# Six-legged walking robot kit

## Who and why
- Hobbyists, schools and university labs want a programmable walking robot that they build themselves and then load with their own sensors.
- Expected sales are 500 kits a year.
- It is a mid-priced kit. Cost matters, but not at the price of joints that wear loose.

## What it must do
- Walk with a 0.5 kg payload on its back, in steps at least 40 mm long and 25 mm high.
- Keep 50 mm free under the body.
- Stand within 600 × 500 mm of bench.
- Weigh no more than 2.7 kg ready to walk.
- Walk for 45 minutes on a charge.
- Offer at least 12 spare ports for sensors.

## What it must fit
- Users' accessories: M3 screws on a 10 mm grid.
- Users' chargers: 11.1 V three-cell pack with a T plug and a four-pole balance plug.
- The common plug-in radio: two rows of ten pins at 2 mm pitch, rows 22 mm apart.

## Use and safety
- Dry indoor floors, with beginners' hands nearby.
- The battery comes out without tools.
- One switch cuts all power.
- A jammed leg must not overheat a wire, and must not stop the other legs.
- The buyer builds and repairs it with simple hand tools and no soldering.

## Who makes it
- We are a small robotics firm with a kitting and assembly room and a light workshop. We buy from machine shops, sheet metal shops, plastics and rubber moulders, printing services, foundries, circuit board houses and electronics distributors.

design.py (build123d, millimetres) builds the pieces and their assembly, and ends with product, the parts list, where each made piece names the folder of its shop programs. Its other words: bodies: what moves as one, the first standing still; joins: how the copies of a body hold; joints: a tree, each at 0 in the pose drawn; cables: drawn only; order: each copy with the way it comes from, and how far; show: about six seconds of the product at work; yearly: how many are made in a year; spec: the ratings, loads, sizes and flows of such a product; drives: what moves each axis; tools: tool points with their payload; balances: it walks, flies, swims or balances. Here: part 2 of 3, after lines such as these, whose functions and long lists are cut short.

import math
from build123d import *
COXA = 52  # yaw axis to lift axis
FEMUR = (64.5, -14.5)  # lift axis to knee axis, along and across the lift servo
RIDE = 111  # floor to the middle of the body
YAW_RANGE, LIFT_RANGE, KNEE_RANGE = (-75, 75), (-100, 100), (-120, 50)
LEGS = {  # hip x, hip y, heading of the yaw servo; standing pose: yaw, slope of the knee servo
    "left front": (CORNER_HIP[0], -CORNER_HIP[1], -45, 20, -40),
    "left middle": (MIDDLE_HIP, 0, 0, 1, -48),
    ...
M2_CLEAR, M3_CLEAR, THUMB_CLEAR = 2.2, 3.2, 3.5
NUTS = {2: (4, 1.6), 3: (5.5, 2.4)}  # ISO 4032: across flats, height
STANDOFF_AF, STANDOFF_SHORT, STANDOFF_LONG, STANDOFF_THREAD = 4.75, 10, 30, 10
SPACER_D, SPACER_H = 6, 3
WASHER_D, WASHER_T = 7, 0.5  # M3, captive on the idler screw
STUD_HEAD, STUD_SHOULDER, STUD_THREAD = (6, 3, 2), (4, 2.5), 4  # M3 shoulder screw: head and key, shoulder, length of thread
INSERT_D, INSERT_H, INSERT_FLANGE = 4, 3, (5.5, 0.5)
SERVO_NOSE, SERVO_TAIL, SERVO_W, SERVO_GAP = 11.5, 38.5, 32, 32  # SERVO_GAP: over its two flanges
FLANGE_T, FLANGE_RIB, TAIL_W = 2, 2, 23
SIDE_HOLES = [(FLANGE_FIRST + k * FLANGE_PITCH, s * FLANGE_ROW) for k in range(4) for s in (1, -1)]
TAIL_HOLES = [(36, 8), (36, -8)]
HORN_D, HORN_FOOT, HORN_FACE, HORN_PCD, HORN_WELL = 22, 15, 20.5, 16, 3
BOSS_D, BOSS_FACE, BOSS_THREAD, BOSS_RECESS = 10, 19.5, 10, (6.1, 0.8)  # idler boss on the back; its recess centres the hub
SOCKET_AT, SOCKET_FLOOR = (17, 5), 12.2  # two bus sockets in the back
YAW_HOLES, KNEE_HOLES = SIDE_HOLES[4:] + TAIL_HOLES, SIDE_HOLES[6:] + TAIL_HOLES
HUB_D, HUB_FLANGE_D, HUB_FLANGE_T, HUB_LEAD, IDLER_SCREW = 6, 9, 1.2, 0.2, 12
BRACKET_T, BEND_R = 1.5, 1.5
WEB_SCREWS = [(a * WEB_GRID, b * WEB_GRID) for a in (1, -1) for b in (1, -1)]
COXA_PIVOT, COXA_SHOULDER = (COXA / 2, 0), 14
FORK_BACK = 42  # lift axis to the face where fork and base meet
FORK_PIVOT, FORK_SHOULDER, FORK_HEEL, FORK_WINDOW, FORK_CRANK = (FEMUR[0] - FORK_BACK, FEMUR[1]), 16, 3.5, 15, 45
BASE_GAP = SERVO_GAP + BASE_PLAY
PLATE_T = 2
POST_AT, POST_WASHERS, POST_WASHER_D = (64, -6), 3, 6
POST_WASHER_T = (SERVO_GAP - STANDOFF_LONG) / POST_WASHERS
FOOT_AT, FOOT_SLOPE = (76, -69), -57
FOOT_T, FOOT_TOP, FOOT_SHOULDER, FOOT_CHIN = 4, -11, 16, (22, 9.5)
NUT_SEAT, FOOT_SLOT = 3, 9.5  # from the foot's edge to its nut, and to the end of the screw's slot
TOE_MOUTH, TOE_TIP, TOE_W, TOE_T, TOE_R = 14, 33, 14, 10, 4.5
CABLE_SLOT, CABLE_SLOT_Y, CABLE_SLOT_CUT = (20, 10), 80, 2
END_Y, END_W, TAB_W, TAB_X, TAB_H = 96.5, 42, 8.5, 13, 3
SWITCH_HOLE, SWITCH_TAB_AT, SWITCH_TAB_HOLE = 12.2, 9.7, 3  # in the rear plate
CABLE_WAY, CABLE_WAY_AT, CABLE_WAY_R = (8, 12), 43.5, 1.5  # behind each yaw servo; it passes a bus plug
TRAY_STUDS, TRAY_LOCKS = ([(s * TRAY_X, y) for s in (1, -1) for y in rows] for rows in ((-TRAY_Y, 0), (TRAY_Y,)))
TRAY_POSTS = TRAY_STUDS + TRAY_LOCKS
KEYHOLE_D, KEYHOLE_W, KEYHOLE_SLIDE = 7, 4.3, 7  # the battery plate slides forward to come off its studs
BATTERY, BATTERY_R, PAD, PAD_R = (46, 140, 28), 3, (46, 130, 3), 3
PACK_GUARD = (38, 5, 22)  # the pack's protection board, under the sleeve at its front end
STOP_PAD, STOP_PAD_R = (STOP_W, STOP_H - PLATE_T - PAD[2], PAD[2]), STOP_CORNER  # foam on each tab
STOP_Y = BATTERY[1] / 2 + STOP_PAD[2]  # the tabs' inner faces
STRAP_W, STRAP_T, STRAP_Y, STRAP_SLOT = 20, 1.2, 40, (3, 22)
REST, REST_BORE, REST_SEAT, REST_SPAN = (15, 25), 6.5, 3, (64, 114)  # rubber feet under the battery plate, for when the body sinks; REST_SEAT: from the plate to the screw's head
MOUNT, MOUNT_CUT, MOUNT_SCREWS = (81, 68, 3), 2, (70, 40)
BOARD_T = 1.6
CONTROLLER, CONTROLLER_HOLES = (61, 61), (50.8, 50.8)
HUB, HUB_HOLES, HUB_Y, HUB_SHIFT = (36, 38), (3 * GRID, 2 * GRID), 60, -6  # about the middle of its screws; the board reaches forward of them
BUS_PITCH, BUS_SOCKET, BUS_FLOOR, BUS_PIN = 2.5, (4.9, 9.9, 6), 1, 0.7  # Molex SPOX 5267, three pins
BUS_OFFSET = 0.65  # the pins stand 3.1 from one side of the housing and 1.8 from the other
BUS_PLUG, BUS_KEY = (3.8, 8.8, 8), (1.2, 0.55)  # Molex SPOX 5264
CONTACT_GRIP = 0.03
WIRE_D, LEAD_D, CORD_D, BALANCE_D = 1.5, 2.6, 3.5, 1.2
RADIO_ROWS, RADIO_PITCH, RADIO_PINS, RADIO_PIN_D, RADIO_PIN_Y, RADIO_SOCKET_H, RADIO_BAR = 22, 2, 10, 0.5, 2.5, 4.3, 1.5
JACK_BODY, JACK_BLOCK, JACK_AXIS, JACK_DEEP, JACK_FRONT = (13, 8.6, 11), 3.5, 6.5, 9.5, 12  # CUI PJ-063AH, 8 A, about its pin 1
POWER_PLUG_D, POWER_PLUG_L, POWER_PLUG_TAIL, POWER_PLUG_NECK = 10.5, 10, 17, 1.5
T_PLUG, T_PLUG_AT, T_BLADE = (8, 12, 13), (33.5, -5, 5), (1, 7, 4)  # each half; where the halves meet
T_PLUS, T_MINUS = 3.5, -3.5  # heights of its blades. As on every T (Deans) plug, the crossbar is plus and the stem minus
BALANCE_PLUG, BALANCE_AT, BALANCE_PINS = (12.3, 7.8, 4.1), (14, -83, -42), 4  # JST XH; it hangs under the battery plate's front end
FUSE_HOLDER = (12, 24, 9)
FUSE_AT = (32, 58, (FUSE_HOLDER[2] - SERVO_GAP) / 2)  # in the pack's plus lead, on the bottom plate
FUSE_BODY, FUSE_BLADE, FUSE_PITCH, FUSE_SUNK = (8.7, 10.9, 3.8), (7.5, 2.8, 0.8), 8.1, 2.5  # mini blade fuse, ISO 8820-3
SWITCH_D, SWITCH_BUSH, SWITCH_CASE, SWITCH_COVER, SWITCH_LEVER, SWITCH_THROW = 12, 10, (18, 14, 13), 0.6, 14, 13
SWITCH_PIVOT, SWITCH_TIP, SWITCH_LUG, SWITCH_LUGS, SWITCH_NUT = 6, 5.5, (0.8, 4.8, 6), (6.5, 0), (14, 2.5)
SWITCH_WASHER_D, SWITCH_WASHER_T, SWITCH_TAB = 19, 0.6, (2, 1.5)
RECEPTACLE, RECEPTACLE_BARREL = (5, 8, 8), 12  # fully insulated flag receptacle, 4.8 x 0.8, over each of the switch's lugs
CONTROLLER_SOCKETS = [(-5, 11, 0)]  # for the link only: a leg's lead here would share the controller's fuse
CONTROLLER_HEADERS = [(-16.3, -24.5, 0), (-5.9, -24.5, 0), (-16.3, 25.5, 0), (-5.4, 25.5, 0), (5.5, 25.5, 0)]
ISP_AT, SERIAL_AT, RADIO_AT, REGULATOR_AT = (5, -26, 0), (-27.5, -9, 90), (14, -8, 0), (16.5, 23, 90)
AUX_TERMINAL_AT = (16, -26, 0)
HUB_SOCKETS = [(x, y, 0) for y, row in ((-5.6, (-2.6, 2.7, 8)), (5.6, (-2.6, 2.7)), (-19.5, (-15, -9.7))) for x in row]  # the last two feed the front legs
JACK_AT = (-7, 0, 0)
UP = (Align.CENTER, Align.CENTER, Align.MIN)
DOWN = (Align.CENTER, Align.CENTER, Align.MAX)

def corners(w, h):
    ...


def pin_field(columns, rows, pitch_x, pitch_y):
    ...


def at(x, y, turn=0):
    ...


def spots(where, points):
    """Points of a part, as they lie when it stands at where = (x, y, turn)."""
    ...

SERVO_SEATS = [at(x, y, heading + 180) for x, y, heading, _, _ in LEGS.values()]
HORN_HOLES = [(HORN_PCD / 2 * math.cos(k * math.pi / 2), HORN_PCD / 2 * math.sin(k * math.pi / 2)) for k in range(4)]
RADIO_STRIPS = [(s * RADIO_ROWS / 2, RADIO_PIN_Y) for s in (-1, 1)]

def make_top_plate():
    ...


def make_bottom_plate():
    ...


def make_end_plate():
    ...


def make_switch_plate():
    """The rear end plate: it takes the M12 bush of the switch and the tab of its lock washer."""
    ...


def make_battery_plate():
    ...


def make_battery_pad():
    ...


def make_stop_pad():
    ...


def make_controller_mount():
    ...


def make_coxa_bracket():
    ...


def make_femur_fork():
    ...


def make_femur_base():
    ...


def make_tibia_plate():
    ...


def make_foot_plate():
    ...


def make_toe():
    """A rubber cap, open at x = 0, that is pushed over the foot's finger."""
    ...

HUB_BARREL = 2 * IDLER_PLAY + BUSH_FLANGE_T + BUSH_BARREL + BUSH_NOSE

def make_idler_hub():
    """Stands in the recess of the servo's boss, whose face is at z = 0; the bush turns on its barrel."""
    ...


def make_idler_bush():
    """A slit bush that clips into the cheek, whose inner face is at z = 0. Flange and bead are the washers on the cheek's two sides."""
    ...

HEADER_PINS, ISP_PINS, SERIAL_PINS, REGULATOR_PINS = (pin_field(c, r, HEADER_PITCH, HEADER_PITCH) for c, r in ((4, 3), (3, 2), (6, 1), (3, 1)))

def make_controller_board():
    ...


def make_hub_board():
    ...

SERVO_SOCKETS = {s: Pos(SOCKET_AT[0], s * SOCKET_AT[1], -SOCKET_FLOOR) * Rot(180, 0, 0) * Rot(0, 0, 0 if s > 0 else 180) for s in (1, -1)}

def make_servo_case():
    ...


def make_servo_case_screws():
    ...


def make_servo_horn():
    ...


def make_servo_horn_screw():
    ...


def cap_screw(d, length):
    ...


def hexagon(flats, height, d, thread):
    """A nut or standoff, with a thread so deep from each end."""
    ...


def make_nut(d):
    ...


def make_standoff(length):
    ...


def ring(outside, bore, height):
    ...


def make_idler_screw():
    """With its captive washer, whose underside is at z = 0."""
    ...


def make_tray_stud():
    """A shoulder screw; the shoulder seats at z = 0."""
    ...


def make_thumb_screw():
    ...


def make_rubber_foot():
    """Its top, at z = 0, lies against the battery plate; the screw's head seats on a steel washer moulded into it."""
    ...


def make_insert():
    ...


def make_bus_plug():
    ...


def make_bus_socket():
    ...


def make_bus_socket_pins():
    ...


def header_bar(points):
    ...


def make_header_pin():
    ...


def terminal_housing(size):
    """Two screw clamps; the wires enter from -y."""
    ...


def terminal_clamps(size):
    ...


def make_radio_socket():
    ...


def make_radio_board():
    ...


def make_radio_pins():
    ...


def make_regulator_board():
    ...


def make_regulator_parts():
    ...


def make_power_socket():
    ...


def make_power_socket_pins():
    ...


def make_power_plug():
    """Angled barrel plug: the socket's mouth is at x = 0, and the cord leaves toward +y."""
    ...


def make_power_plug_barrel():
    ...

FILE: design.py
def make_battery():
    width, length, height = BATTERY
    with BuildPart() as pack:
        with Locations((0, PACK_GUARD[1] / 2)):
            Box(width, length - PACK_GUARD[1], height, align=UP)
        fillet(pack.edges(), BATTERY_R)
        with Locations((0, (PACK_GUARD[1] - length) / 2, height / 2)):
            Box(*PACK_GUARD)
    return pack.part


STACK = PLATE_T + 2 * PAD[2] + BATTERY[2]


def make_strap():
    """Round the plate, both pads and the pack; the plate's underside is at z = 0."""
    with BuildPart() as strap:
        with BuildSketch(Plane.XZ):
            with Locations((0, STACK / 2)):
                RectangleRounded(BATTERY[0] + 2 * STRAP_T, STACK + 2 * STRAP_T, STRAP_T + 0.1)
                RectangleRounded(BATTERY[0], STACK, 0.1, mode=Mode.SUBTRACT)
        extrude(amount=STRAP_W / 2, both=True)
    return strap.part


def t_blades(grip=0):
    """The two blades of a T plug, crossbar and stem, from y = 0 toward -y."""
    thick, length, width = T_BLADE
    with BuildPart() as blades:
        for z, section in ((T_PLUS, (width, thick - grip)), (T_MINUS, (thick - grip, width))):
            with Locations((0, -length / 2, z)):
                Box(section[0], length, section[1])
    return blades.part


def t_plug_half(side):
    """The halves meet at y = 0; the leads leave toward that side."""
    with BuildPart() as half:
        with Locations((0, side * T_PLUG[1] / 2)):
            Box(*T_PLUG)
        chamfer(half.edges().filter_by(Axis.Y), 1)
        with Locations(*[Location((0, side * T_PLUG[1], z), (90, 0, 0)) for z in (T_PLUS, T_MINUS)]):
            Cylinder(LEAD_D / 2, 6, mode=Mode.SUBTRACT)
    return half.part


def make_battery_plug():
    """The harness's half."""
    with BuildPart() as plug:
        add([t_plug_half(1), t_blades()])
    return plug.part


def make_battery_socket():
    """The pack's half, with its contacts shrouded."""
    with BuildPart() as socket:
        add(t_plug_half(-1))
        add(t_blades(CONTACT_GRIP), mode=Mode.SUBTRACT)
    return socket.part


BALANCE_WAYS = pin_field(BALANCE_PINS, 1, BUS_PITCH, 0)


def make_balance_plug():
    """Its wires enter from +y."""
    with BuildPart() as plug:
        Box(*BALANCE_PLUG)
        with Locations(*[Location((x, s * BALANCE_PLUG[1] / 2, 0), (90, 0, 0)) for x, _ in BALANCE_WAYS for s in (1, -1)]):
            Cylinder(BALANCE_D / 2, BALANCE_PLUG[1] / 2, mode=Mode.SUBTRACT)
    return plug.part


def fuse_shape(grip=0):
    """A fuse as it sits in its holder, with its blades toward -x."""
    shoulder = FUSE_HOLDER[0] / 2 - FUSE_SUNK
    with BuildPart() as fuse:
        with Locations((shoulder + FUSE_BODY[0] / 2, 0)):
            Box(*FUSE_BODY)
        with Locations(*[(shoulder - FUSE_BLADE[0] / 2, s * FUSE_PITCH / 2) for s in (1, -1)]):
            Box(FUSE_BLADE[0], FUSE_BLADE[1], FUSE_BLADE[2] - grip)
    return fuse.part


def make_fuse_holder():
    """Its two leads run along y."""
    with BuildPart() as holder:
        Box(*FUSE_HOLDER)
        fillet(holder.edges().filter_by(Axis.X), 2)
        add(fuse_shape(CONTACT_GRIP), mode=Mode.SUBTRACT)
        with Locations(*[Location((0, s * FUSE_HOLDER[1] / 2, 0), (90, 0, 0)) for s in (1, -1)]):
            Cylinder(LEAD_D / 2, 6, mode=Mode.SUBTRACT)
    return holder.part


def make_switch_bush():
    """The panel's inner face is at z = 0; the lever swings along x."""
    with BuildPart() as bush:
        Box(SWITCH_CASE[0], SWITCH_CASE[1], SWITCH_COVER, align=DOWN)
        Cylinder(SWITCH_D / 2, SWITCH_BUSH, align=UP)
        with Locations((0, 0, SWITCH_PIVOT - 0.4 * SWITCH_D)):
            Cylinder(0.36 * SWITCH_D + 0.05, SWITCH_BUSH, align=UP, mode=Mode.SUBTRACT)
    return bush.part


def make_switch_case():
    with BuildPart() as case:
        with Locations((0, 0, -SWITCH_COVER)):
            Box(SWITCH_CASE[0] - 0.4, SWITCH_CASE[1] - 0.4, SWITCH_CASE[2] - SWITCH_COVER, align=DOWN)
    return case.part


def make_switch_terminals():
    with BuildPart() as lugs:
        with Locations(*[(x, 0, -SWITCH_CASE[2]) for x in SWITCH_LUGS]):
            Box(*SWITCH_LUG, align=DOWN)
    return lugs.part


RECEPTACLE_LEAD = (0, RECEPTACLE_BARREL, RECEPTACLE[0] / 2 - RECEPTACLE[2])


def make_switch_receptacle():
    """Its mouth is at z = 0, and the lead leaves toward +y."""
    with BuildPart() as receptacle:
        Box(*RECEPTACLE, align=DOWN)
        with Locations(RECEPTACLE_LEAD):
            Box(RECEPTACLE[0], RECEPTACLE_BARREL, RECEPTACLE[0], align=(Align.CENTER, Align.MAX, Align.CENTER))
        fillet(receptacle.edges().filter_by(Axis.Y).group_by(Axis.Z)[0], 2)
        with Locations(RECEPTACLE_LEAD):
            Cylinder(LEAD_D / 2, 6, rotation=(90, 0, 0), mode=Mode.SUBTRACT)
        Box(SWITCH_LUG[0] - CONTACT_GRIP, SWITCH_LUG[1], SWITCH_LUG[2] + 0.5, align=DOWN, mode=Mode.SUBTRACT)
    return receptacle.part


def make_switch_lever():
    reach = SWITCH_BUSH - SWITCH_PIVOT + SWITCH_LEVER - SWITCH_TIP / 2
    with BuildPart() as lever:
        with Locations(Location((0, 0, SWITCH_PIVOT), (0, -SWITCH_THROW, 0))):
            Sphere(0.36 * SWITCH_D)  # turns in the bush
            Cone(0.17 * SWITCH_D, SWITCH_TIP / 2, reach, align=UP)
            with Locations((0, 0, reach)):
                Sphere(SWITCH_TIP / 2)
    return lever.part


def make_switch_washer():
    with BuildPart() as washer:
        Cylinder(SWITCH_WASHER_D / 2, SWITCH_WASHER_T, align=UP)
        with Locations((-SWITCH_TAB_AT, 0, SWITCH_WASHER_T)):  # tab, in the plate's small hole
            Box(SWITCH_WASHER_T, SWITCH_TAB[0], SWITCH_WASHER_T + SWITCH_TAB[1], align=DOWN)
        Hole(SWITCH_D / 2 + 0.1)
    return washer.part


def make_switch_nut():
    return hexagon(*SWITCH_NUT, SWITCH_D, SWITCH_NUT[1])


# ================================================================ putting it together
PLACES, BODIES, JOINS, JOINTS, DRIVES, CABLES, ORDER = {}, {"body": []}, [], [], [], [], []
FLIP = Rot(180, 0, 0)
BODY = Pos(0, 0, RIDE)
FACE = SERVO_GAP / 2


def copy(piece, place, body="body"):
    """Notes one more copy of a piece on a body, and gives its name."""
    PLACES.setdefault(piece, []).append(place)
    name = f"{piece}-{len(PLACES[piece])}"
    BODIES.setdefault(body, []).append(name)
    return name


def point(frame, *xyz):
    return [round(v, 4) for v in (frame * Pos(*xyz)).position]


def way(frame, *xyz):
    return [round(v, 6) for v in ((frame * Pos(*xyz)).position - frame.position).normalized()]


def put(copies, frame=BODY, side=(0, 0, 1), travel=15):
    return {"put": [copies] if isinstance(copies, str) else list(copies), "from": way(frame, *side), "travel": travel}


def put_along(copies, frame, *moves):
    return {"put": copies, "path": [[round(v, 3) for v in Vector(*point(frame, *move)) - frame.position] for move in moves]}


def group(name, steps):
    ORDER.append({"group": name, "steps": steps})
    return "@" + name


def screws(piece, frame, points, height, body="body"):
    """Screws that go down the frame's z, with their heads at that height."""
    return put([copy(piece, frame * Pos(x, y, height), body) for x, y in points], frame)


def servo(frame, holes, case_body, horn_body, horn_frame):
    """A servo with a nut behind each of the holes in both flanges: its case, its horn and the steps.
    Each servo is centred before a bracket goes on: the horn's single groove then points at the case's nose, and the joint is at its zero."""
    case, horn = copy("Servo case", frame, case_body), copy("Servo horn", horn_frame, horn_body)
    steps = [{"put": [case, horn, copy("Servo case screws", frame, case_body), copy("Servo horn screw", horn_frame, horn_body)]}]
    for side, turn in (((1, 0, 0), 0), ((0, 1, 0), 90), ((0, -1, 0), 90)):
        row = [(x, y) for x, y in holes if ((x, y) in TAIL_HOLES if side[0] else (x, y) in SIDE_HOLES and y * side[1] > 0)]
        nuts = [copy("Nut M2", frame * Pos(x, y, z) * Rot(0, 0, turn), case_body) for x, y in row for z in (FACE - FLANGE_T - NUTS[2][1], FLANGE_T - FACE)]
        steps += [put(nuts, frame, side, 10)] if nuts else []
    return case, horn, steps


def bushed(piece, frame, centre, hand, body):
    """A bracket, and the steps that clip the idler's bush into its rear cheek from inside."""
    bracket, seat = copy(piece, frame, body), frame * Pos(*centre) * hand * FLIP * Pos(0, 0, HORN_FACE)
    bush = copy("Idler bush", seat, body)
    JOINS.append([bush, bracket, "snap"])
    return [{"put": [bracket]}, put_along([bush], seat, (0, 0, -8), (30, 0, 0))]


def pivot(frame, case_body, horn_body, horn_frame):
    """Steps that fix a bracket to a servo: the idler on the back, which centres it, and four screws into the horn."""
    back = frame * FLIP * Pos(0, 0, BOSS_FACE)
    return [put(copy("Idler hub", back, case_body), back),
            screws("Screw M2x6", horn_frame, HORN_HOLES, HORN_FACE + BRACKET_T, horn_body),
            screws("Idler screw", back, [(0, 0)], HUB_BARREL + HUB_FLANGE_T, case_body)]


def bolted(web, body):
    """Steps that bolt two webs together, which meet at that frame's z = 0."""
    return [screws("Screw M2x6", web, WEB_SCREWS, BRACKET_T, body),
            put([copy("Nut M2", web * Pos(x, y, -BRACKET_T - NUTS[2][1]), body) for x, y in WEB_SCREWS], web, (0, 0, -1), 45)]


def plugged(socket):
    """The step that pushes a bus plug home. socket: (its copy, its frame, its body)."""
    name, frame, body = socket
    plug = copy("Bus plug", frame, body)
    JOINS.append([plug, name, "press"])  # held by its contacts and two friction ramps
    return put(plug, frame, travel=9)


def servo_socket(leg, joint, side):
    """side 1 is the socket that lies uppermost on the lift and knee servos."""
    case, frame, body = CASES[leg][joint]
    return case, frame * SERVO_SOCKETS[side * FRAMES[leg]["hand"]], body


# The servo stalls at 1.8 N m and runs free at 97 rpm on 12 V; peak and speed are these on the pack's 11.1 V. Its maker rates it at a fifth of that stall.
SERVO_RATED, SERVO_PEAK, SERVO_SPEED = 0.36, 1.65, 535


def axis(name, on, moves, frame, limits, now, by):
    JOINTS.append({"name": name, "type": "hinge", "on": on, "moves": moves, "at": point(frame, 0, 0, 0), "axis": way(frame, 0, 0, 1), "range": [round(v - now, 1) for v in limits]})
    DRIVES.append({"joint": name, "by": by, "rated": SERVO_RATED, "peak": SERVO_PEAK, "speed": SERVO_SPEED, "brake": False})


def standing_lift(slope):
    """The lift angle that sets the toe on the floor, with the knee servo at that slope."""
    foot = at(0, 0, slope) * at(*FOOT_AT, FOOT_SLOPE)
    toe = min(point(foot, TOE_TIP - TOE_R, s * (TOE_T / 2 - TOE_R))[1] for s in (1, -1)) - TOE_R
    return math.degrees(math.asin((-RIDE - toe) / math.hypot(*FEMUR)) - math.atan2(FEMUR[1], FEMUR[0]))


def leg_frames(leg):
    """hip: z is the yaw axis. thigh and shin: z is the joint's axis, y is up. hand: 1 where the horns look along that z."""
    x, y, heading, yaw, slope = LEGS[leg]
    lift = standing_lift(slope)
    hip = BODY * at(x, y, heading + yaw)
    shoulder = hip * Pos(COXA, 0) * Rot(90, 0, 0)
    thigh = shoulder * Rot(0, 0, lift)
    shin = thigh * at(*FEMUR, slope - lift)
    return dict(seat=BODY * at(x, y, heading + 180), hip=hip, shoulder=shoulder, thigh=thigh, shin=shin, hand=1 if x > 0 else -1, yaw=yaw, lift=lift, knee=slope - lift)


FRAMES = {leg: leg_frames(leg) for leg in LEGS}
CASES = {}

def build_leg(leg):
    """Builds the yaw servo and the leg aside, and gives the yaw servo's group and the steps that join the leg to it."""
    f = FRAMES[leg]
    hip, shoulder, thigh, shin = f["hip"], f["shoulder"], f["thigh"], f["shin"]
    coxa, femur, tibia = (f"{leg} {link}" for link in ("coxa", "femur", "tibia"))
    hand = Rot(0, 0, 0) if f["hand"] > 0 else FLIP
    knee = thigh * Pos(*FEMUR)

    yaw_case, yaw_horn, yaw_steps = servo(f["seat"], YAW_HOLES, "body", coxa, f["seat"] * Rot(0, 0, f["yaw"]))
    lift_case, lift_horn, lift_steps = servo(thigh * hand, TAIL_HOLES, femur, coxa, shoulder * hand)
    knee_case, knee_horn, knee_steps = servo(shin * hand, KNEE_HOLES, tibia, femur, knee * hand)
    CASES[leg] = {"yaw": (yaw_case, f["seat"], "body"), "lift": (lift_case, thigh * hand, femur), "knee": (knee_case, shin * hand, tibia)}
    axis(f"{leg} yaw", "body", coxa, hip, YAW_RANGE, f["yaw"], [yaw_case, yaw_horn])
    axis(f"{leg} lift", coxa, femur, shoulder, LIFT_RANGE, f["lift"], [lift_case, lift_horn])
    axis(f"{leg} knee", femur, tibia, shin, KNEE_RANGE, f["knee"], [knee_case, knee_horn])

    # tibia: foot and post between two truss plates, on the knee servo's case
    sole = shin * at(*FOOT_AT, FOOT_SLOPE) * Rot(90, 0, 0)
    foot, toe = copy("Foot plate", sole * Pos(0, 0, -FOOT_T / 2), tibia), copy("Toe", sole * Pos(TOE_MOUTH, 0), tibia)
    JOINS.append([toe, foot, "press"])  # stretched over the finger's barbs
    nuts = [copy("Nut M3", sole * Pos(0, s * (FACE - NUT_SEAT)) * Rot(s * 90, 0, 0) * Rot(0, 0, 90), tibia) for s in (1, -1)]
    foot_group = group(f"{leg} foot", [{"put": [foot]}, put(nuts, sole), put(toe, sole, (1, 0, 0), 25)])
    front, back = shin * hand, shin * hand * FLIP
    plates = {s: copy("Tibia plate", shin * Pos(0, 0, FACE if s * f["hand"] > 0 else -FACE - PLATE_T), tibia) for s in (1, -1)}
    post = shin * Pos(*POST_AT) * hand * Pos(0, 0, -FACE)
    steps = [{"put": [plates[-1]]}, put(foot_group, front, travel=50)]
    steps += [put(copy("Post washer", post * Pos(0, 0, k * POST_WASHER_T), tibia), front) for k in range(POST_WASHERS)]
    steps += [put(copy("Standoff 30", post * Pos(0, 0, SERVO_GAP - STANDOFF_LONG), tibia), front, travel=40), put(plates[1], front)]
    steps += [put([copy("Screw M3x10", shin * Pos(*p) * side * Pos(0, 0, FACE + PLATE_T), tibia) for p in (POST_AT, FOOT_AT)], shin * side) for side in (Rot(0, 0, 0), FLIP)]
    steps += [put(group(f"{leg} knee servo", knee_steps), shin, (-1, 0, 0), 30)]
    steps += [screws("Screw M2x6", side, KNEE_HOLES, FACE + PLATE_T, tibia) for side in (front, back)]
    tibia_group = group(tibia, steps)

    # coxa: two brackets, crossed and back to back
    outer = group(f"{leg} lift bracket", bushed("Coxa bracket", shoulder * Pos(-COXA / 2, 0), COXA_PIVOT, hand, coxa))
    coxa_group = group(coxa, [*bushed("Coxa bracket", hip * at(COXA / 2, 0, 180), COXA_PIVOT, Rot(0, 0, 0), coxa), put(outer, hip, (1, 0, 0)),
                              *bolted(hip * Pos(COXA / 2, 0) * Rot(0, 90, 0), coxa)])

    # femur: fork and base are bolted together, the knee cable is passed through their windows, and they go on the lift servo's case
    fork_group = group(f"{leg} fork", [*bushed("Femur fork", thigh * Pos(FORK_BACK, 0), FORK_PIVOT, hand, femur),
                                       put(copy("Femur base", thigh * at(FORK_BACK, 0, 180), femur), thigh, (-1, 0, 0)),
                                       *bolted(thigh * Pos(FORK_BACK, 0) * Rot(0, 90, 0), femur)])
    steps = [*lift_steps, put(fork_group, thigh, (1, 0, 0)), *[screws("Screw M2x6", side, TAIL_HOLES, BASE_GAP / 2 + BRACKET_T, femur) for side in (thigh, thigh * FLIP)],
             plugged(servo_socket(leg, "lift", -1)),
             put(tibia_group, shin, (1, 0, 0), 45), *pivot(shin * hand, tibia, femur, knee * hand), plugged(servo_socket(leg, "knee", 1)),
             put(coxa_group, hip, (-1, 0, 0), 45), *pivot(thigh * hand, femur, coxa, shoulder * hand)]
    return group(f"{leg} yaw servo", yaw_steps), [put(group(f"{leg} leg", steps), hip, (1, 0, 0), 45), *pivot(f["seat"], "body", coxa, hip),
                                                  *[plugged(servo_socket(leg, joint, 1)) for joint in ("yaw", "lift")]]


def soldered(board, frame, where, pieces, pins_by="press"):
    """A connector on a board; the last of its pieces is the pins, and pins_by says what holds them in the first."""
    names = [copy(piece, frame * at(*where)) for piece in pieces]
    JOINS.append([names[-1], board, "solder"])
    if len(names) > 1:
        JOINS.append([names[1], names[0], pins_by])
    return names


def header(board, frame, where, piece, points):
    """A pin header on a board: its bar, and a pin at each point."""
    bar, pins = copy(piece, frame * at(*where)), [copy(f"{piece} pin", frame * at(*where) * Pos(*p)) for p in points]
    JOINS.extend([pin, *join] for pin in pins for join in ((board, "solder"), (bar, "press")))
    return [bar, *pins]


LEG_GROUPS = {leg: build_leg(leg) for leg in LEGS}
UNDER = BODY * FLIP

# controller
MOUNT_Z = FACE + PLATE_T + SPACER_H
CONTROLLER_TOP = BODY * Pos(0, 0, MOUNT_Z + MOUNT[2] + INSERT_FLANGE[1] + BOARD_T)
controller = copy("Controller board", CONTROLLER_TOP * Pos(0, 0, -BOARD_T))
controller_sockets = [soldered(controller, CONTROLLER_TOP, w, ["Bus socket", "Bus socket pins"]) for w in CONTROLLER_SOCKETS]
radio_sockets = [soldered(controller, CONTROLLER_TOP, p, ["Radio socket"]) for p in spots(RADIO_AT, RADIO_STRIPS)]
regulator = soldered(controller, CONTROLLER_TOP, REGULATOR_AT, ["Regulator module", "Regulator pins and coil"], "solder")
headers = [header(controller, CONTROLLER_TOP, *h) for h in [
    *[(w, "Port header", HEADER_PINS) for w in CONTROLLER_HEADERS], (ISP_AT, "Programming header", ISP_PINS), (SERIAL_AT, "Serial header", SERIAL_PINS)]]
terminals = [soldered(controller, CONTROLLER_TOP, AUX_TERMINAL_AT, ["Aux terminal", "Aux terminal clamps"])]
controller_parts = [*controller_sockets, *radio_sockets, regulator, *headers, *terminals]
controller_group = group("controller", [{"put": [controller]}, *[put(part, travel=20) for part in controller_parts]])
radio = [copy(piece, CONTROLLER_TOP * at(*RADIO_AT) * Pos(0, 0, RADIO_SOCKET_H)) for piece in ("Radio module", "Radio pins")]
JOINS += [[radio[1], radio[0], "solder"], *[[radio[1], socket[0], "press"] for socket in radio_sockets]]
mount = copy("Controller mount", BODY * Pos(0, 0, MOUNT_Z))
inserts = [copy("Insert M3", BODY * Pos(x, y, MOUNT_Z + MOUNT[2])) for x, y in corners(*MOUNT_SCREWS) + corners(*CONTROLLER_HOLES)]
JOINS += [[insert, mount, "press"] for insert in inserts]  # knurled and set hot
mount_group = group("mount", [{"put": [mount]}, put(inserts)])

# power hub
HUB_BASE = BODY * Pos(0, HUB_Y, FACE + PLATE_T)
HUB_TOP = HUB_BASE * Pos(0, 0, STANDOFF_SHORT + BOARD_T)
hub = copy("Hub board", HUB_TOP * Pos(0, 0, -BOARD_T))
hub_sockets = [soldered(hub, HUB_TOP, w, ["Bus socket", "Bus socket pins"]) for w in HUB_SOCKETS]
jack = soldered(hub, HUB_TOP, JACK_AT, ["Power socket", "Power socket pins"])
hub_group = group("hub", [{"put": [hub]}, *[put(part, travel=20) for part in hub_sockets + [jack]]])
PLUG_FRAME = HUB_TOP * at(*JACK_AT) * Pos(-JACK_FRONT, 0, JACK_AXIS)
power_plug = [copy(piece, PLUG_FRAME) for piece in ("Power plug", "Power plug barrel")]
JOINS.append([power_plug[1], jack[0], "press"])
# The plug comes up through the rear slot with its tail upright, and is turned down once it is in its socket.
plug_middle = point(PLUG_FRAME, (JACK_DEEP - POWER_PLUG_L - POWER_PLUG_NECK) / 2, 0, 0)[0]
feed_power_plug = {**put_along(power_plug, BODY, (-JACK_DEEP - 2, 0, 0), (0, CABLE_SLOT_Y - HUB_Y, 0), (JACK_DEEP + 2 - plug_middle, 0, 0), (0, 0, -90)),
                   "turn": {"at": point(PLUG_FRAME, 0, 0, 0), "axis": [1, 0, 0], "angle": 90}}


def board_socket(sockets, k):
    name = sockets[k][0]
    return name, PLACES["Bus socket"][int(name.rpartition("-")[2]) - 1] * Pos(0, 0, BUS_FLOOR), "body"


LINK = board_socket(hub_sockets, 0), board_socket(controller_sockets, 0)
FEEDS = {leg: (board_socket(hub_sockets, k), servo_socket(leg, "yaw", -1)) for leg, k in (
    ("right front", 5), ("left front", 6), ("right middle", 3), ("left middle", 1), ("right rear", 4), ("left rear", 2))}

# end plates; the switch is in the rear one, and up is on
front_plate, rear_plate = (copy(piece, BODY * Pos(0, s * END_Y + PLATE_T / 2) * Rot(90, 0, 0)) for piece, s in (("End plate", -1), ("Switch plate", 1)))
SWITCH = BODY * Pos(0, END_Y - PLATE_T / 2) * Rot(-90, 0, 0) * Rot(0, 0, 90)
switch, lever = copy("Switch bush", SWITCH), copy("Switch lever", SWITCH, "switch lever")
switch_parts = [switch, lever, copy("Switch case", SWITCH), copy("Switch terminals", SWITCH)]
LUGS = [SWITCH * Pos(x, 0, -SWITCH_CASE[2]) * Rot(0, 0, turn) for x, turn in zip(SWITCH_LUGS, (180, 0))]  # the pack's lead is on the lower one, the load on the middle one
receptacles = [copy("Switch receptacle", lug) for lug in LUGS]
JOINS += [[receptacle, switch_parts[-1], "press"] for receptacle in receptacles]
along_lever = Vector(0, 0, 1.5 * SWITCH_LEVER).rotate(Axis.Y, -SWITCH_THROW)
rear_group = group("rear end plate", [
    {"put": [rear_plate]}, put_along(switch_parts, SWITCH, (0, 0, -SWITCH_BUSH - 0.2), -along_lever),
    *[put_along([copy(piece, SWITCH * Pos(0, 0, z))], SWITCH, (0, 0, SWITCH_BUSH - z + 0.2), along_lever) for piece, z in (("Switch washer", PLATE_T), ("Switch nut", PLATE_T + SWITCH_WASHER_T))],
    put(receptacles, SWITCH, (0, 0, -1), 10)])
JOINTS.append({"name": "power", "type": "hinge", "on": "body", "moves": "switch lever", "at": point(SWITCH, 0, 0, SWITCH_PIVOT), "axis": way(SWITCH, 0, 1, 0),
               "range": [0, 2 * SWITCH_THROW], "holds_by": [switch, lever]})

# battery on its plate, which hangs under the bottom plate
TRAY_TOP = BODY * Pos(0, 0, -FACE - PLATE_T - STANDOFF_SHORT)
tray, battery = copy("Battery plate", TRAY_TOP * Pos(0, 0, -PLATE_T)), copy("Battery", TRAY_TOP * Pos(0, 0, PAD[2]))
pads = [copy("Battery pad", TRAY_TOP * Pos(0, 0, z)) for z in (0, PAD[2] + BATTERY[2])]
straps = [copy("Battery strap", TRAY_TOP * Pos(0, s * STRAP_Y, -PLATE_T)) for s in (1, -1)]
JOINS += [[strap, other, "tie"] for strap in straps for other in (tray, battery, *pads)]  # drawn tight and closed by hook and loop
STOPS = [TRAY_TOP * Rot(0, 0, turn) * Pos(0, STOP_Y, PAD[2] + STOP_PAD[1] / 2) * Rot(90, 0, 0) for turn in (0, 180)]
stop_pads = [copy("Stop pad", stop) for stop in STOPS]
JOINS += [[pad, tray, "glue"] for pad in stop_pads]  # self-adhesive
UNDERSIDE = BODY * Pos(0, 0, -FACE - PLATE_T)
bottom_plate = copy("Bottom plate", UNDERSIDE)
floor_group = group("floor", [
    {"put": [bottom_plate]}, put([copy("Standoff 10", TRAY_TOP * Pos(*p)) for p in TRAY_POSTS], UNDER), screws("Screw M3x6", BODY, TRAY_POSTS, -FACE),
    screws("Tray stud", TRAY_TOP * FLIP, [(x, -y) for x, y in TRAY_STUDS], 0)])
REST_TOP = TRAY_TOP * FLIP * Pos(0, 0, PLATE_T)
rests = [copy("Rubber foot", REST_TOP * Pos(*p)) for p in corners(*REST_SPAN)]
rest_screws = [copy("Screw M3x8", REST_TOP * Pos(x, y, REST_SEAT)) for x, y in corners(*REST_SPAN)]
rest_nuts = [copy("Nut M3", TRAY_TOP * Pos(*p)) for p in corners(*REST_SPAN)]
pack_group = group("pack", [{"put": [tray]}, put(rests, REST_TOP), put(rest_screws, REST_TOP, travel=35), put(rest_nuts), *[put(pad, stop) for pad, stop in zip(stop_pads, STOPS)], put(pads[0]), put(battery, travel=35), put(pads[1]), {"put": straps, "in_place": "wound"}])

# Switch, fuse holder, T plug and barrel plug come wired as one harness, which goes in before the bottom plate closes the body.
fuse_holder, fuse = (copy(piece, BODY * Pos(*FUSE_AT)) for piece in ("Fuse holder", "Fuse"))
JOINS += [[fuse, fuse_holder, "press"], [fuse_holder, bottom_plate, "glue"]]  # the glue is double-sided acrylic tape
t_plug, t_socket = (copy(piece, BODY * Pos(*T_PLUG_AT)) for piece in ("Battery plug", "Battery socket"))
JOINS.append([t_plug, t_socket, "press"])
T_PLUG_OUT = (0, -45, 0), (45, 0, 0)  # its way out between the front and middle legs

# Screws in metal threads get medium thread locker, kept off the plastics and the thumb screws. The idler screws have a locking patch and
# go to 0.2 N m, about 330 N: 11 MPa on the hub under their washer. The body's cables are laid through the open bay, before the pack goes in.
top_plate = copy("Top plate", BODY * Pos(0, 0, FACE))
yaw_holes = [tuple((seat * Pos(*p)).position)[:2] for seat in SERVO_SEATS for p in YAW_HOLES]
ORDER += [{"put": [top_plate]}, *[put(yaw_servo, UNDER, travel=45) for yaw_servo, _ in LEG_GROUPS.values()],
          screws("Screw M2x8", BODY, yaw_holes, FACE + PLATE_T),
          put([copy("Spacer", BODY * Pos(x, y, FACE + PLATE_T)) for x, y in corners(*MOUNT_SCREWS)]), put(mount_group),
          screws("Screw M3x8", UNDER, corners(*MOUNT_SCREWS), -FACE),
          put(controller_group), screws("Screw M3x6", CONTROLLER_TOP, corners(*CONTROLLER_HOLES), 0),
          put([copy("Standoff 10", HUB_BASE * Pos(*p)) for p in corners(*HUB_HOLES)]), screws("Screw M3x6", HUB_BASE * FLIP, corners(*HUB_HOLES), PLATE_T),
          put(hub_group), screws("Screw M3x6", HUB_TOP, corners(*HUB_HOLES), 0),
          feed_power_plug, put(front_plate, UNDER, travel=45), put(rear_group, UNDER, travel=45),
          put(floor_group, UNDER, travel=45), screws("Screw M2x8", UNDER, yaw_holes, FACE + PLATE_T),
          put(fuse_holder, BODY, (1, 0, 0), 22), put(fuse, BODY, (1, 0, 0), 12),
          *[plugged(socket) for pair in (LINK, *FEEDS.values()) for socket in pair],
          *[step for _, steps in LEG_GROUPS.values() for step in steps], put(radio),
          put_along([pack_group], BODY, (0, -KEYHOLE_SLIDE, 0), (0, 0, -45)), screws("Thumb screw", TRAY_TOP * FLIP, [(x, -y) for x, y in TRAY_LOCKS], PLATE_T),
          put(copy("Balance plug", BODY * Pos(*BALANCE_AT) * Rot(90, 0, 0)), UNDER),
          put_along([t_plug], BODY, *T_PLUG_OUT), put_along([t_socket], BODY, *T_PLUG_OUT)]

# ================================================================ wiring
# Supply rails:
#   11.1 V: battery (3S, 4,500 mAh, its own board opens at 15 A) - T plug, 50 A - fuse, 7.5 A - toggle switch, 20 A DC - barrel plug, 8 A - hub.
#           About 4 A walking. The switch is the stop: it cuts all drives, and can break whatever the pack gives.
#           A P-channel transistor behind the hub's power socket blocks a reversed supply.
#           The hub's seven outlets are alike, each behind a resettable fuse that holds 1.5 A and trips at 3 A, the rating of the bus plugs.
#           So a lead may go into any of them, and every bus plug has a fuse before it.
#           A leg walks on 0.7 A, and takes 1.3 A with all three servos at their rated torque. The link feeds processor, radio and ports:
#           about 0.8 A at most. A servo stalls at 2.2 A and shuts itself down; a lasting overload trips its outlet alone.
#           If that is the link's, the controller stops, and the servos hold their last position.
#           The servos report the pack's voltage, for the firmware to stop at 9.9 V; the pack's own board cuts off at 9 V.
#           The pack comes out by hand: draw the T plug out at the side and part it, undo two thumb screws, slide the battery plate forward
#           and lower it; its leads follow through the bay. It is charged through its half of the T plug and its balance plug.
#   5 V, 1.5 A: switching module on the controller, for the processor and the port headers.  3.3 V, 0.25 A: regulator there, for the radio.
# Each servo holds its motor's driver and its potentiometer; it has no brake. One three-wire bus (ground, 11.1 V, data) reaches them all:
#   hub - controller;  hub - front yaw servos 1, 2, rear ones 7, 8 and middle ones 13, 14;
#   in each leg, yaw servo - lift servo (3, 4, 9, 10, 15, 16) - knee servo (5, 6, 11, 12, 17, 18).
def cable(d, finish, stations, first, last):
    """stations: (body, point). The cable leaves along first and arrives along last."""
    points = [Vector(*p) for _, p in stations]
    ways = [Vector(*first), *[((b - a).normalized() + (c - b).normalized()).normalized() for a, b, c in zip(points, points[1:], points[2:])], Vector(*last)]
    CABLES.append({"d": d, "finish": finish, "through": [[body, [round(v, 2) for v in p], [round(v, 3) for v in w]] for (body, _), p, w in zip(stations, points, ways)]})


def bus_cable(start, end, between):
    """Three loose wires from plug to plug. start, end: (socket's copy, its frame, its body); between: (body, point) along the way."""
    tops = [(body, point(frame, BUS_OFFSET, 0, BUS_PLUG[2])) for _, frame, body in (start, end)]
    stations = [tops[0], *between, tops[1]]
    points = [Vector(*p) for _, p in stations]
    tangents = [(c - a).normalized() for a, c in zip(points, points[2:])]
    across = [Vector(*way(start[1], 0, 1, 0))]
    for along in tangents:  # the three wires lie side by side
        across.append((across[-1] - along * across[-1].dot(along)).normalized())
    row = Vector(*way(end[1], 0, 1, 0))
    twist = 180 / len(across) if row.dot(across[-1]) < 0 else 0  # half a turn where it takes that to join pin 1 to pin 1
    across = [across[0], *[across[k].rotate(Axis((0, 0, 0), along), k * twist) for k, along in enumerate(tangents, 1)], row]
    pitches = [BUS_PITCH, *[WIRE_D + 0.3] * len(between), BUS_PITCH]
    for k in (-1, 0, 1):
        cable(WIRE_D, "black plastic", [(body, p + side * k * pitch) for (body, _), p, side, pitch in zip(stations, points, across, pitches)], way(start[1], 0, 0, 1), way(end[1], 0, 0, -1))


def on_body(*points):
    return [("body", point(BODY, *p)) for p in points]


# Ways of the leg cables: outward, up, and toward the horns' side.
# The hip cable is 195 long. It crosses both joints near their axes, so no pose takes up its two loops.
HIP_LOOP = [(-14, -33, 3), (-2, -37, 0)]
HIP_CLIMB = [(13, -19, 17), (15, -2, 9), (17.5, 9.5, 2.5), (21, 14.5, -21), (30, 9.5, -36), (49.5, 1, -46)]
# The knee cable is 160 long. It keeps out of the nip between the fork's lower lip and the knee servo: it passes behind the lift servo's tail
# and through the windows of both webs
KNEE_WAY = [(21.5, -9, -28), (30.5, -16, -25), (35.5, -20.5, -14), (37, -15.5, -3.5), (36.5, -5, 0), (FORK_BACK, 0, 0)]
KNEE_CLIMB = [(47, 2, -3.5), (54.5, 2, -10), (63, 13, -20.5), (68.5, 6, -30)]  # over the cheek's shoulder, where a straight knee leaves it
for leg, f in FRAMES.items():
    hand, level = f["hand"], Rot(90, 0, 0)

    def along(body, frame, points):
        return [(body, point(frame, x, y, z * hand)) for x, y, z in points]

    bus_cable(servo_socket(leg, "yaw", 1), servo_socket(leg, "lift", 1), along("body", f["seat"] * Rot(0, 0, 180) * level, HIP_LOOP) + along(f"{leg} coxa", f["hip"] * level, HIP_CLIMB))
    bus_cable(servo_socket(leg, "lift", -1), servo_socket(leg, "knee", 1), along(f"{leg} femur", f["thigh"], KNEE_WAY + KNEE_CLIMB))

# body cables: down a slot in the top plate, through the opening behind the yaw servo, and up into its back
BODY_RUNS = {
    "right front": [(-14.5, 36, 47), (-15, 20, 49), (-15.5, -16, 49), (-14.5, -50.5, 45), (-4.5, -74.5, 32), (-1.5, -80.5, 15), (-7.5, -89, 11), (-20.5, -89.5, 3.5)],
    "left front": [(-9, 36, 47), (-9.5, 20, 49), (-9.5, -15.5, 46), (4, -48, 42), (9.5, -74.5, 32), (4, -79.5, 16.5), (9.5, -77.5, 6), (23, -87, 1)],
    "right middle": [(0, 72, 47), (-0.5, 82, 44), (-3, 82.5, 30), (-1.5, 78.5, 16.5), (-4.5, 78.5, 7.5), (-19.5, 79.5, 4.5), (-33.5, 72, 0.5), (-38, 40, 0), (-48, 10, 1)],
    "left middle": [(12, 58, 50), (15.5, 76.5, 55.5), (8, 84.5, 35.5), (3, 77, 14.5), (9, 66.5, 13), (34, 59.5, 12), (37.5, 35, 1), (42.5, 6, 0)],
    "right rear": [(4, 69.5, 47), (8, 81.5, 49), (3.5, 88.5, 31), (2, 83, 17.5), (-8.5, 88, 11.5), (-20, 87.5, 3)],
    "left rear": [(18.5, 70.5, 48), (18.5, 85, 40.5), (18.5, 86.5, 32.5), (7, 79.5, 17), (10, 84, 7.5), (25, 89, 1)],
}
for leg, run in BODY_RUNS.items():
    f = FRAMES[leg]
    side = -f["hand"] * SOCKET_AT[1]
    under = [(CABLE_WAY_AT + 1, 0, -FACE + 5), (CABLE_WAY_AT - 0.5, 0, -FACE - 4), (35, side / 2, -28), (23, side, -28)]
    bus_cable(*FEEDS[leg], on_body(*run) + [("body", point(f["seat"], *p)) for p in under])
bus_cable(*LINK, on_body((-3, 50, 47), (-4, 34, 49), (-5, 17, 44)))


# The pack's leads and the harness
# The harness's leads lie in loops over the pack, so that the T plug can be drawn out clear of the body and parted there.
def t_plug_end(side, pole):
    return T_PLUG_AT[0], T_PLUG_AT[1] + side * T_PLUG[1], T_PLUG_AT[2] + pole


def in_body(frame, *xyz):
    return tuple(Vector(*point(frame, *xyz)) - BODY.position)


PACK_FRONT, REARWARD, FORWARD, TO_THE_RIGHT = -BATTERY[1] / 2, (0, 1, 0), (0, -1, 0), (-1, 0, 0)
# The pack's leads turn up and back over it, and its balance lead hangs in front of the stop: all pass the bay's front edge with room to spare.
PACK_PLUS = [(-10, PACK_FRONT, -8), (-9.5, -76.5, -5.5), (-8.5, -79.5, 1.5), (-6, -76, 9.5), (-2, -67, 12.5), (7, -52, 11.5), (23.5, -41, 12.5), (33.5, -28, 9)]
PACK_MINUS = [(-6, PACK_FRONT, -8), (-6, -77, -5), (-5, -79.5, 2.5), (-1.5, -75, 10), (5, -66, 12.5), (17.5, -60, 12), (30, -47.5, 6.5), (33, -31, 2.5)]
cable(LEAD_D, "red plastic", on_body(*PACK_PLUS, t_plug_end(-1, T_PLUS)), FORWARD, REARWARD)
cable(LEAD_D, "black plastic", on_body(*PACK_MINUS, t_plug_end(-1, T_MINUS)), FORWARD, REARWARD)
BALANCE_RUN = [(6, PACK_FRONT, -3), (6, -77, -6), (7, -79.5, -15), (11.5, -81, -27), (*BALANCE_AT[:2], BALANCE_AT[2] + BALANCE_PLUG[1] / 2)]
for k, (aside, _) in enumerate(BALANCE_WAYS):
    cable(BALANCE_D, "red plastic" if k == BALANCE_PINS - 1 else "black plastic", on_body(*[(x + aside, y, z) for x, y, z in BALANCE_RUN]), FORWARD, (0, 0, -1))
FUSE_IN, FUSE_OUT = ((FUSE_AT[0], FUSE_AT[1] + s * FUSE_HOLDER[1] / 2, FUSE_AT[2]) for s in (-1, 1))
SWITCH_IN, SWITCH_OUT = (in_body(lug, *RECEPTACLE_LEAD) for lug in LUGS)
SPLICE, RISING = (-5.5, 78, 13), (0.3, 0.9, 1)  # plus and minus go on in one two-core cord
CORD_END = in_body(PLUG_FRAME, -POWER_PLUG_NECK - POWER_PLUG_L / 2, POWER_PLUG_TAIL, 0)
PLUS_LOOP = [(30, 17.5, 10.5), (20, 21, 12.5), (-1.5, 18, 12.5), (-7.5, 27.5, 11.5), (1.5, 40, 11), (22.5, 36, 12), (31, 34.5, -4)]
MINUS_LOOP = [(30.5, 15.5, 4.5), (21.5, 17, 9.5), (12, 6, 10.5), (7, -12.5, 10), (-6.5, -19.5, 9.5), (-20.5, -5, 10), (-20, 28, 9.5), (-3.5, 52, 12.5), (-5, 70, 8)]
FUSE_LEAD = [(30, 76, -10.5), (25, 79, -9)]
SWITCH_LEAD = [(-24.5, 74.5, 1), (-28, 67, 4.5), (-23.5, 60.5, 8), (-15, 60.5, 9.5), (-7.5, 70.5, 9)]
CORD_WAY = [(-8, 88.5, 25), (-20, 88, 33.5)]
cable(LEAD_D, "red plastic", on_body(t_plug_end(1, T_PLUS), *PLUS_LOOP, FUSE_IN), REARWARD, REARWARD)
cable(LEAD_D, "red plastic", on_body(FUSE_OUT, *FUSE_LEAD, SWITCH_IN), REARWARD, TO_THE_RIGHT)
cable(LEAD_D, "red plastic", on_body(SWITCH_OUT, *SWITCH_LEAD, SPLICE), TO_THE_RIGHT, RISING)
cable(LEAD_D, "black plastic", on_body(t_plug_end(1, T_MINUS), *MINUS_LOOP, SPLICE), REARWARD, RISING)
cable(CORD_D, "black plastic", on_body(SPLICE, *CORD_WAY, CORD_END), RISING, FORWARD)


WALK_REACH = {"front": 45, "middle": 34, "rear": 45}  # lift axis to toe in the walking stance: lift and knee share the load evenly


def foot_pose(leg, forward=0, up=0, drawn_in=1):
    """Joint values for a toe near its walking place, on the line of its yaw servo; drawn_in 0 is its standing place."""
    f, (x, y, heading, _, _) = FRAMES[leg], LEGS[leg]
    shank = spots((*FOOT_AT, FOOT_SLOPE), [(TOE_TIP - TOE_R, 0)])[0]
    standing = Vector(*point(f["shin"], *shank))
    walking = Vector(*point(at(x, y, heading), COXA + WALK_REACH[leg.split()[1]], 0, standing.Z))
    tx, ty, tz = standing + (walking - standing) * drawn_in + Vector(-x, -y - forward, up - RIDE)
    out, a, b = math.hypot(tx, ty) - COXA, math.hypot(*FEMUR), math.hypot(*shank)
    span = math.hypot(out, tz)
    rise = math.atan2(tz, out) + math.acos((a * a + span * span - b * b) / (2 * a * span))
    fold = math.acos((a * a + b * b - span * span) / (2 * a * b)) - math.pi
    crank = math.atan2(FEMUR[1], FEMUR[0])
    values = {"yaw": (math.degrees(math.atan2(ty, tx)) - heading + 180) % 360 - 180, "lift": math.degrees(rise - crank), "knee": math.degrees(fold + crank - math.atan2(shank[1], shank[0]))}
    return {f"{leg} {joint}": round(value - f[joint], 1) for joint, value in values.items()}


TRIPODS = (("left front", "right middle", "left rear"), ("right front", "left middle", "right rear"))
PAIRS = (("left front", "right rear"), ("right front", "left rear"), ("left middle", "right middle"))
STEP, STEP_LIFT = 50, 30


def gait(places, groups=TRIPODS, seconds=0.35):
    """One move: each group of legs goes to its place."""
    return {"move": {k: v for legs, place in zip(groups, places) for leg in legs for k, v in foot_pose(leg, *place).items()}, "seconds": seconds}


DOWN_HERE, UP_HERE, AHEAD, BEHIND = (0, 0), (0, STEP_LIFT), (STEP / 2, 0), (-STEP / 2, 0)
DRAW_IN = [gait([place], [pair], 0.2) for pair in PAIRS for place in ((0, STEP_LIFT / 2, 0.5), DOWN_HERE)]
STRIDE = [gait(places) for places in ((UP_HERE, DOWN_HERE), (AHEAD, BEHIND), (DOWN_HERE, UP_HERE), (BEHIND, AHEAD))]
SHOW = [*DRAW_IN, *STRIDE * 2, STRIDE[0], gait((DOWN_HERE, DOWN_HERE)),
        {"move": {"left front lift": 40, "left front knee": 90, "left front yaw": -55}, "seconds": 0.6},
        {"move": {"left front yaw": 10}, "seconds": 0.4}, {"move": {"left front yaw": -40}, "seconds": 0.4}, gait([DOWN_HERE], [["left front"]], 0.6)]


def copies(piece, shape):
    return [shape.moved(place) for place in PLACES[piece]]


if __name__ == "__main__":
    assembly = Compound(children=[
        *copies("Top plate", make_top_plate()),  # Top plate
        *copies("Bottom plate", make_bottom_plate()),  # Bottom plate
        *copies("End plate", make_end_plate()),  # End plate
        *copies("Switch plate", make_switch_plate()),  # Switch plate
        *copies("Battery plate", make_battery_plate()),  # Battery plate
        *copies("Battery pad", make_battery_pad()),  # Battery pad
        *copies("Stop pad", make_stop_pad()),  # Stop pad
        *copies("Controller mount", make_controller_mount()),  # Controller mount
        *copies("Coxa bracket", make_coxa_bracket()),  # Coxa bracket
        *copies("Femur base", make_femur_base()),  # Femur base
        *copies("Femur fork", make_femur_fork()),  # Femur fork
        *copies("Tibia plate", make_tibia_plate()),  # Tibia plate
        *copies("Foot plate", make_foot_plate()),  # Foot plate
        *copies("Toe", make_toe()),  # Toe
        *copies("Idler hub", make_idler_hub()),  # Idler hub
        *copies("Idler bush", make_idler_bush()),  # Idler bush
        *copies("Controller board", make_controller_board()),  # Controller board
        *copies("Hub board", make_hub_board()),  # Hub board
        *copies("Servo case", make_servo_case()),  # Servo case
        *copies("Servo case screws", make_servo_case_screws()),  # Servo case screws
        *copies("Servo horn", make_servo_horn()),  # Servo horn
        *copies("Servo horn screw", make_servo_horn_screw()),  # Servo horn screw
        *copies("Screw M2x6", cap_screw(2, 6)),  # Screw M2x6
        *copies("Screw M2x8", cap_screw(2, 8)),  # Screw M2x8
        *copies("Screw M3x6", cap_screw(3, 6)),  # Screw M3x6
        *copies("Screw M3x8", cap_screw(3, 8)),  # Screw M3x8
        *copies("Screw M3x10", cap_screw(3, 10)),  # Screw M3x10
        *copies("Idler screw", make_idler_screw()),  # Idler screw
        *copies("Tray stud", make_tray_stud()),  # Tray stud
        *copies("Thumb screw", make_thumb_screw()),  # Thumb screw
        *copies("Nut M2", make_nut(2)),  # Nut M2
        *copies("Nut M3", make_nut(3)),  # Nut M3
        *copies("Standoff 10", make_standoff(STANDOFF_SHORT)),  # Standoff 10
        *copies("Standoff 30", make_standoff(STANDOFF_LONG)),  # Standoff 30
        *copies("Post washer", ring(POST_WASHER_D, M3_CLEAR, POST_WASHER_T)),  # Post washer
        *copies("Spacer", ring(SPACER_D, M3_CLEAR, SPACER_H)),  # Spacer
        *copies("Insert M3", make_insert()),  # Insert M3
        *copies("Rubber foot", make_rubber_foot()),  # Rubber foot
        *copies("Bus plug", make_bus_plug()),  # Bus plug
        *copies("Bus socket", make_bus_socket()),  # Bus socket
        *copies("Bus socket pins", make_bus_socket_pins()),  # Bus socket pins
        *copies("Port header", header_bar(HEADER_PINS)),  # Port header
        *copies("Port header pin", make_header_pin()),  # Port header pin
        *copies("Programming header", header_bar(ISP_PINS)),  # Programming header
        *copies("Programming header pin", make_header_pin()),  # Programming header pin
        *copies("Serial header", header_bar(SERIAL_PINS)),  # Serial header
        *copies("Serial header pin", make_header_pin()),  # Serial header pin
        *copies("Aux terminal", terminal_housing("small")),  # Aux terminal

        *copies("Aux terminal clamps", terminal_clamps("small")),  # Aux terminal clamps
        *copies("Radio socket", make_radio_socket()),  # Radio socket
        *copies("Radio module", make_radio_board()),  # Radio module
        *copies("Radio pins", make_radio_pins()),  # Radio pins
        *copies("Regulator module", make_regulator_board()),  # Regulator module
        *copies("Regulator pins and coil", make_regulator_parts()),  # Regulator pins and coil
        *copies("Power socket", make_power_socket()),  # Power socket
        *copies("Power socket pins", make_power_socket_pins()),  # Power socket pins
        *copies("Power plug", make_power_plug()),  # Power plug
        *copies("Power plug barrel", make_power_plug_barrel()),  # Power plug barrel
        *copies("Battery", make_battery()),  # Battery
        *copies("Battery strap", make_strap()),  # Battery strap
        *copies("Battery plug", make_battery_plug()),  # Battery plug
        *copies("Battery socket", make_battery_socket()),  # Battery socket
        *copies("Balance plug", make_balance_plug()),  # Balance plug
        *copies("Fuse holder", make_fuse_holder()),  # Fuse holder
        *copies("Fuse", fuse_shape()),  # Fuse
        *copies("Switch bush", make_switch_bush()),  # Switch bush
        *copies("Switch case", make_switch_case()),  # Switch case
        *copies("Switch terminals", make_switch_terminals()),  # Switch terminals
        *copies("Switch receptacle", make_switch_receptacle()),  # Switch receptacle
        *copies("Switch lever", make_switch_lever()),  # Switch lever
        *copies("Switch washer", make_switch_washer()),  # Switch washer
        *copies("Switch nut", make_switch_nut()),  # Switch nut
    ])


def made(folder, material, finish, **more):
    return {"folder": folder, "material": material, "finish": finish, **more}


def bought(name, material, finish, grams, **more):
    return {"bought": name, "material": material, "finish": finish, "grams": grams, **more}


def thread(d, pitch, start, end, male=False):
    return {"male": male, "d": d, "pitch": pitch, "from": list(start), "to": list(end)}


ALUMINIUM, ANODISED = "aluminium 5052-H32", "#38393a anodised"
SERVO = "serial bus servo AX-18A, 12 V 2.2 A, 254:1 spur gearbox, 1.8 N m, 97 rpm"
TOGGLE = "compact vehicle toggle switch M12, on-off, SPST, 20 A 14 V DC"
product = {
    "name": "Six-legged walking robot kit",
    "yearly": 500,
    "pieces": {
        "Top plate": made("top_plate", ALUMINIUM, ANODISED),
        "Bottom plate": made("bottom_plate", ALUMINIUM, ANODISED),
        "End plate": made("end_plate", ALUMINIUM, ANODISED),
        "Switch plate": made("switch_plate", ALUMINIUM, ANODISED),
        "Battery plate": made("battery_plate", ALUMINIUM, ANODISED),
        "Battery pad": made("battery_pad", "foam", "dark grey foam"),
        "Stop pad": made("stop_pad", "foam", "dark grey foam"),
        "Controller mount": made("controller_mount", "ABS", "black plastic"),
        "Coxa bracket": made("coxa_bracket", ALUMINIUM, ANODISED),
        "Femur base": made("femur_base", ALUMINIUM, ANODISED),
        "Femur fork": made("femur_fork", ALUMINIUM, ANODISED),
        "Tibia plate": made("tibia_plate", ALUMINIUM, ANODISED),
        "Foot plate": made("foot_plate", "acetal (POM)", "black plastic"),
        "Toe": made("toe", "rubber", "black rubber"),
        "Idler hub": made("idler_hub", "PA6-GF30", "black plastic"),
        "Idler bush": made("idler_bush", "acetal (POM)", "black plastic"),
        "Controller board": made("controller_board", "FR4", "#17566b plastic"),
        "Hub board": made("hub_board", "FR4", "black plastic"),
        "Servo case": bought(SERVO, "PA6-GF30", "#2e2f31 plastic", 52, threads=[thread(3, 0.5, (0, 0, BOSS_RECESS[1] - BOSS_FACE), (0, 0, BOSS_THREAD - BOSS_FACE))]),
        "Servo case screws": bought(SERVO, "steel", "nickel", 0.3),
        "Servo horn": bought(SERVO, "PA6-GF30", "black plastic", 3, threads=[thread(2, 0.4, (x, y, HORN_FACE), (x, y, HORN_FOOT)) for x, y in HORN_HOLES]),
        "Servo horn screw": bought(SERVO, "steel", "nickel", 0.4),
        **{f"Screw {size}": {"bought": f"ISO4762 {size}", "finish": "blackened steel"} for size in ("M2x6", "M2x8", "M3x6", "M3x8", "M3x10")},
        "Idler screw": bought("socket cap screw M3 x 12 with captive washer, ISO 10644, and nylon locking patch", "steel", "blackened steel", 1.2,
                              threads=[thread(3, 0.5, (0, 0, 0), (0, 0, WASHER_T - IDLER_SCREW), male=True)]),
        "Tray stud": bought("shoulder screw 4 x 2.5, M3 x 4, head 6", "stainless steel 303", "stainless steel", 1.1, threads=[thread(3, 0.5, (0, 0, 0), (0, 0, -STUD_THREAD), male=True)]),
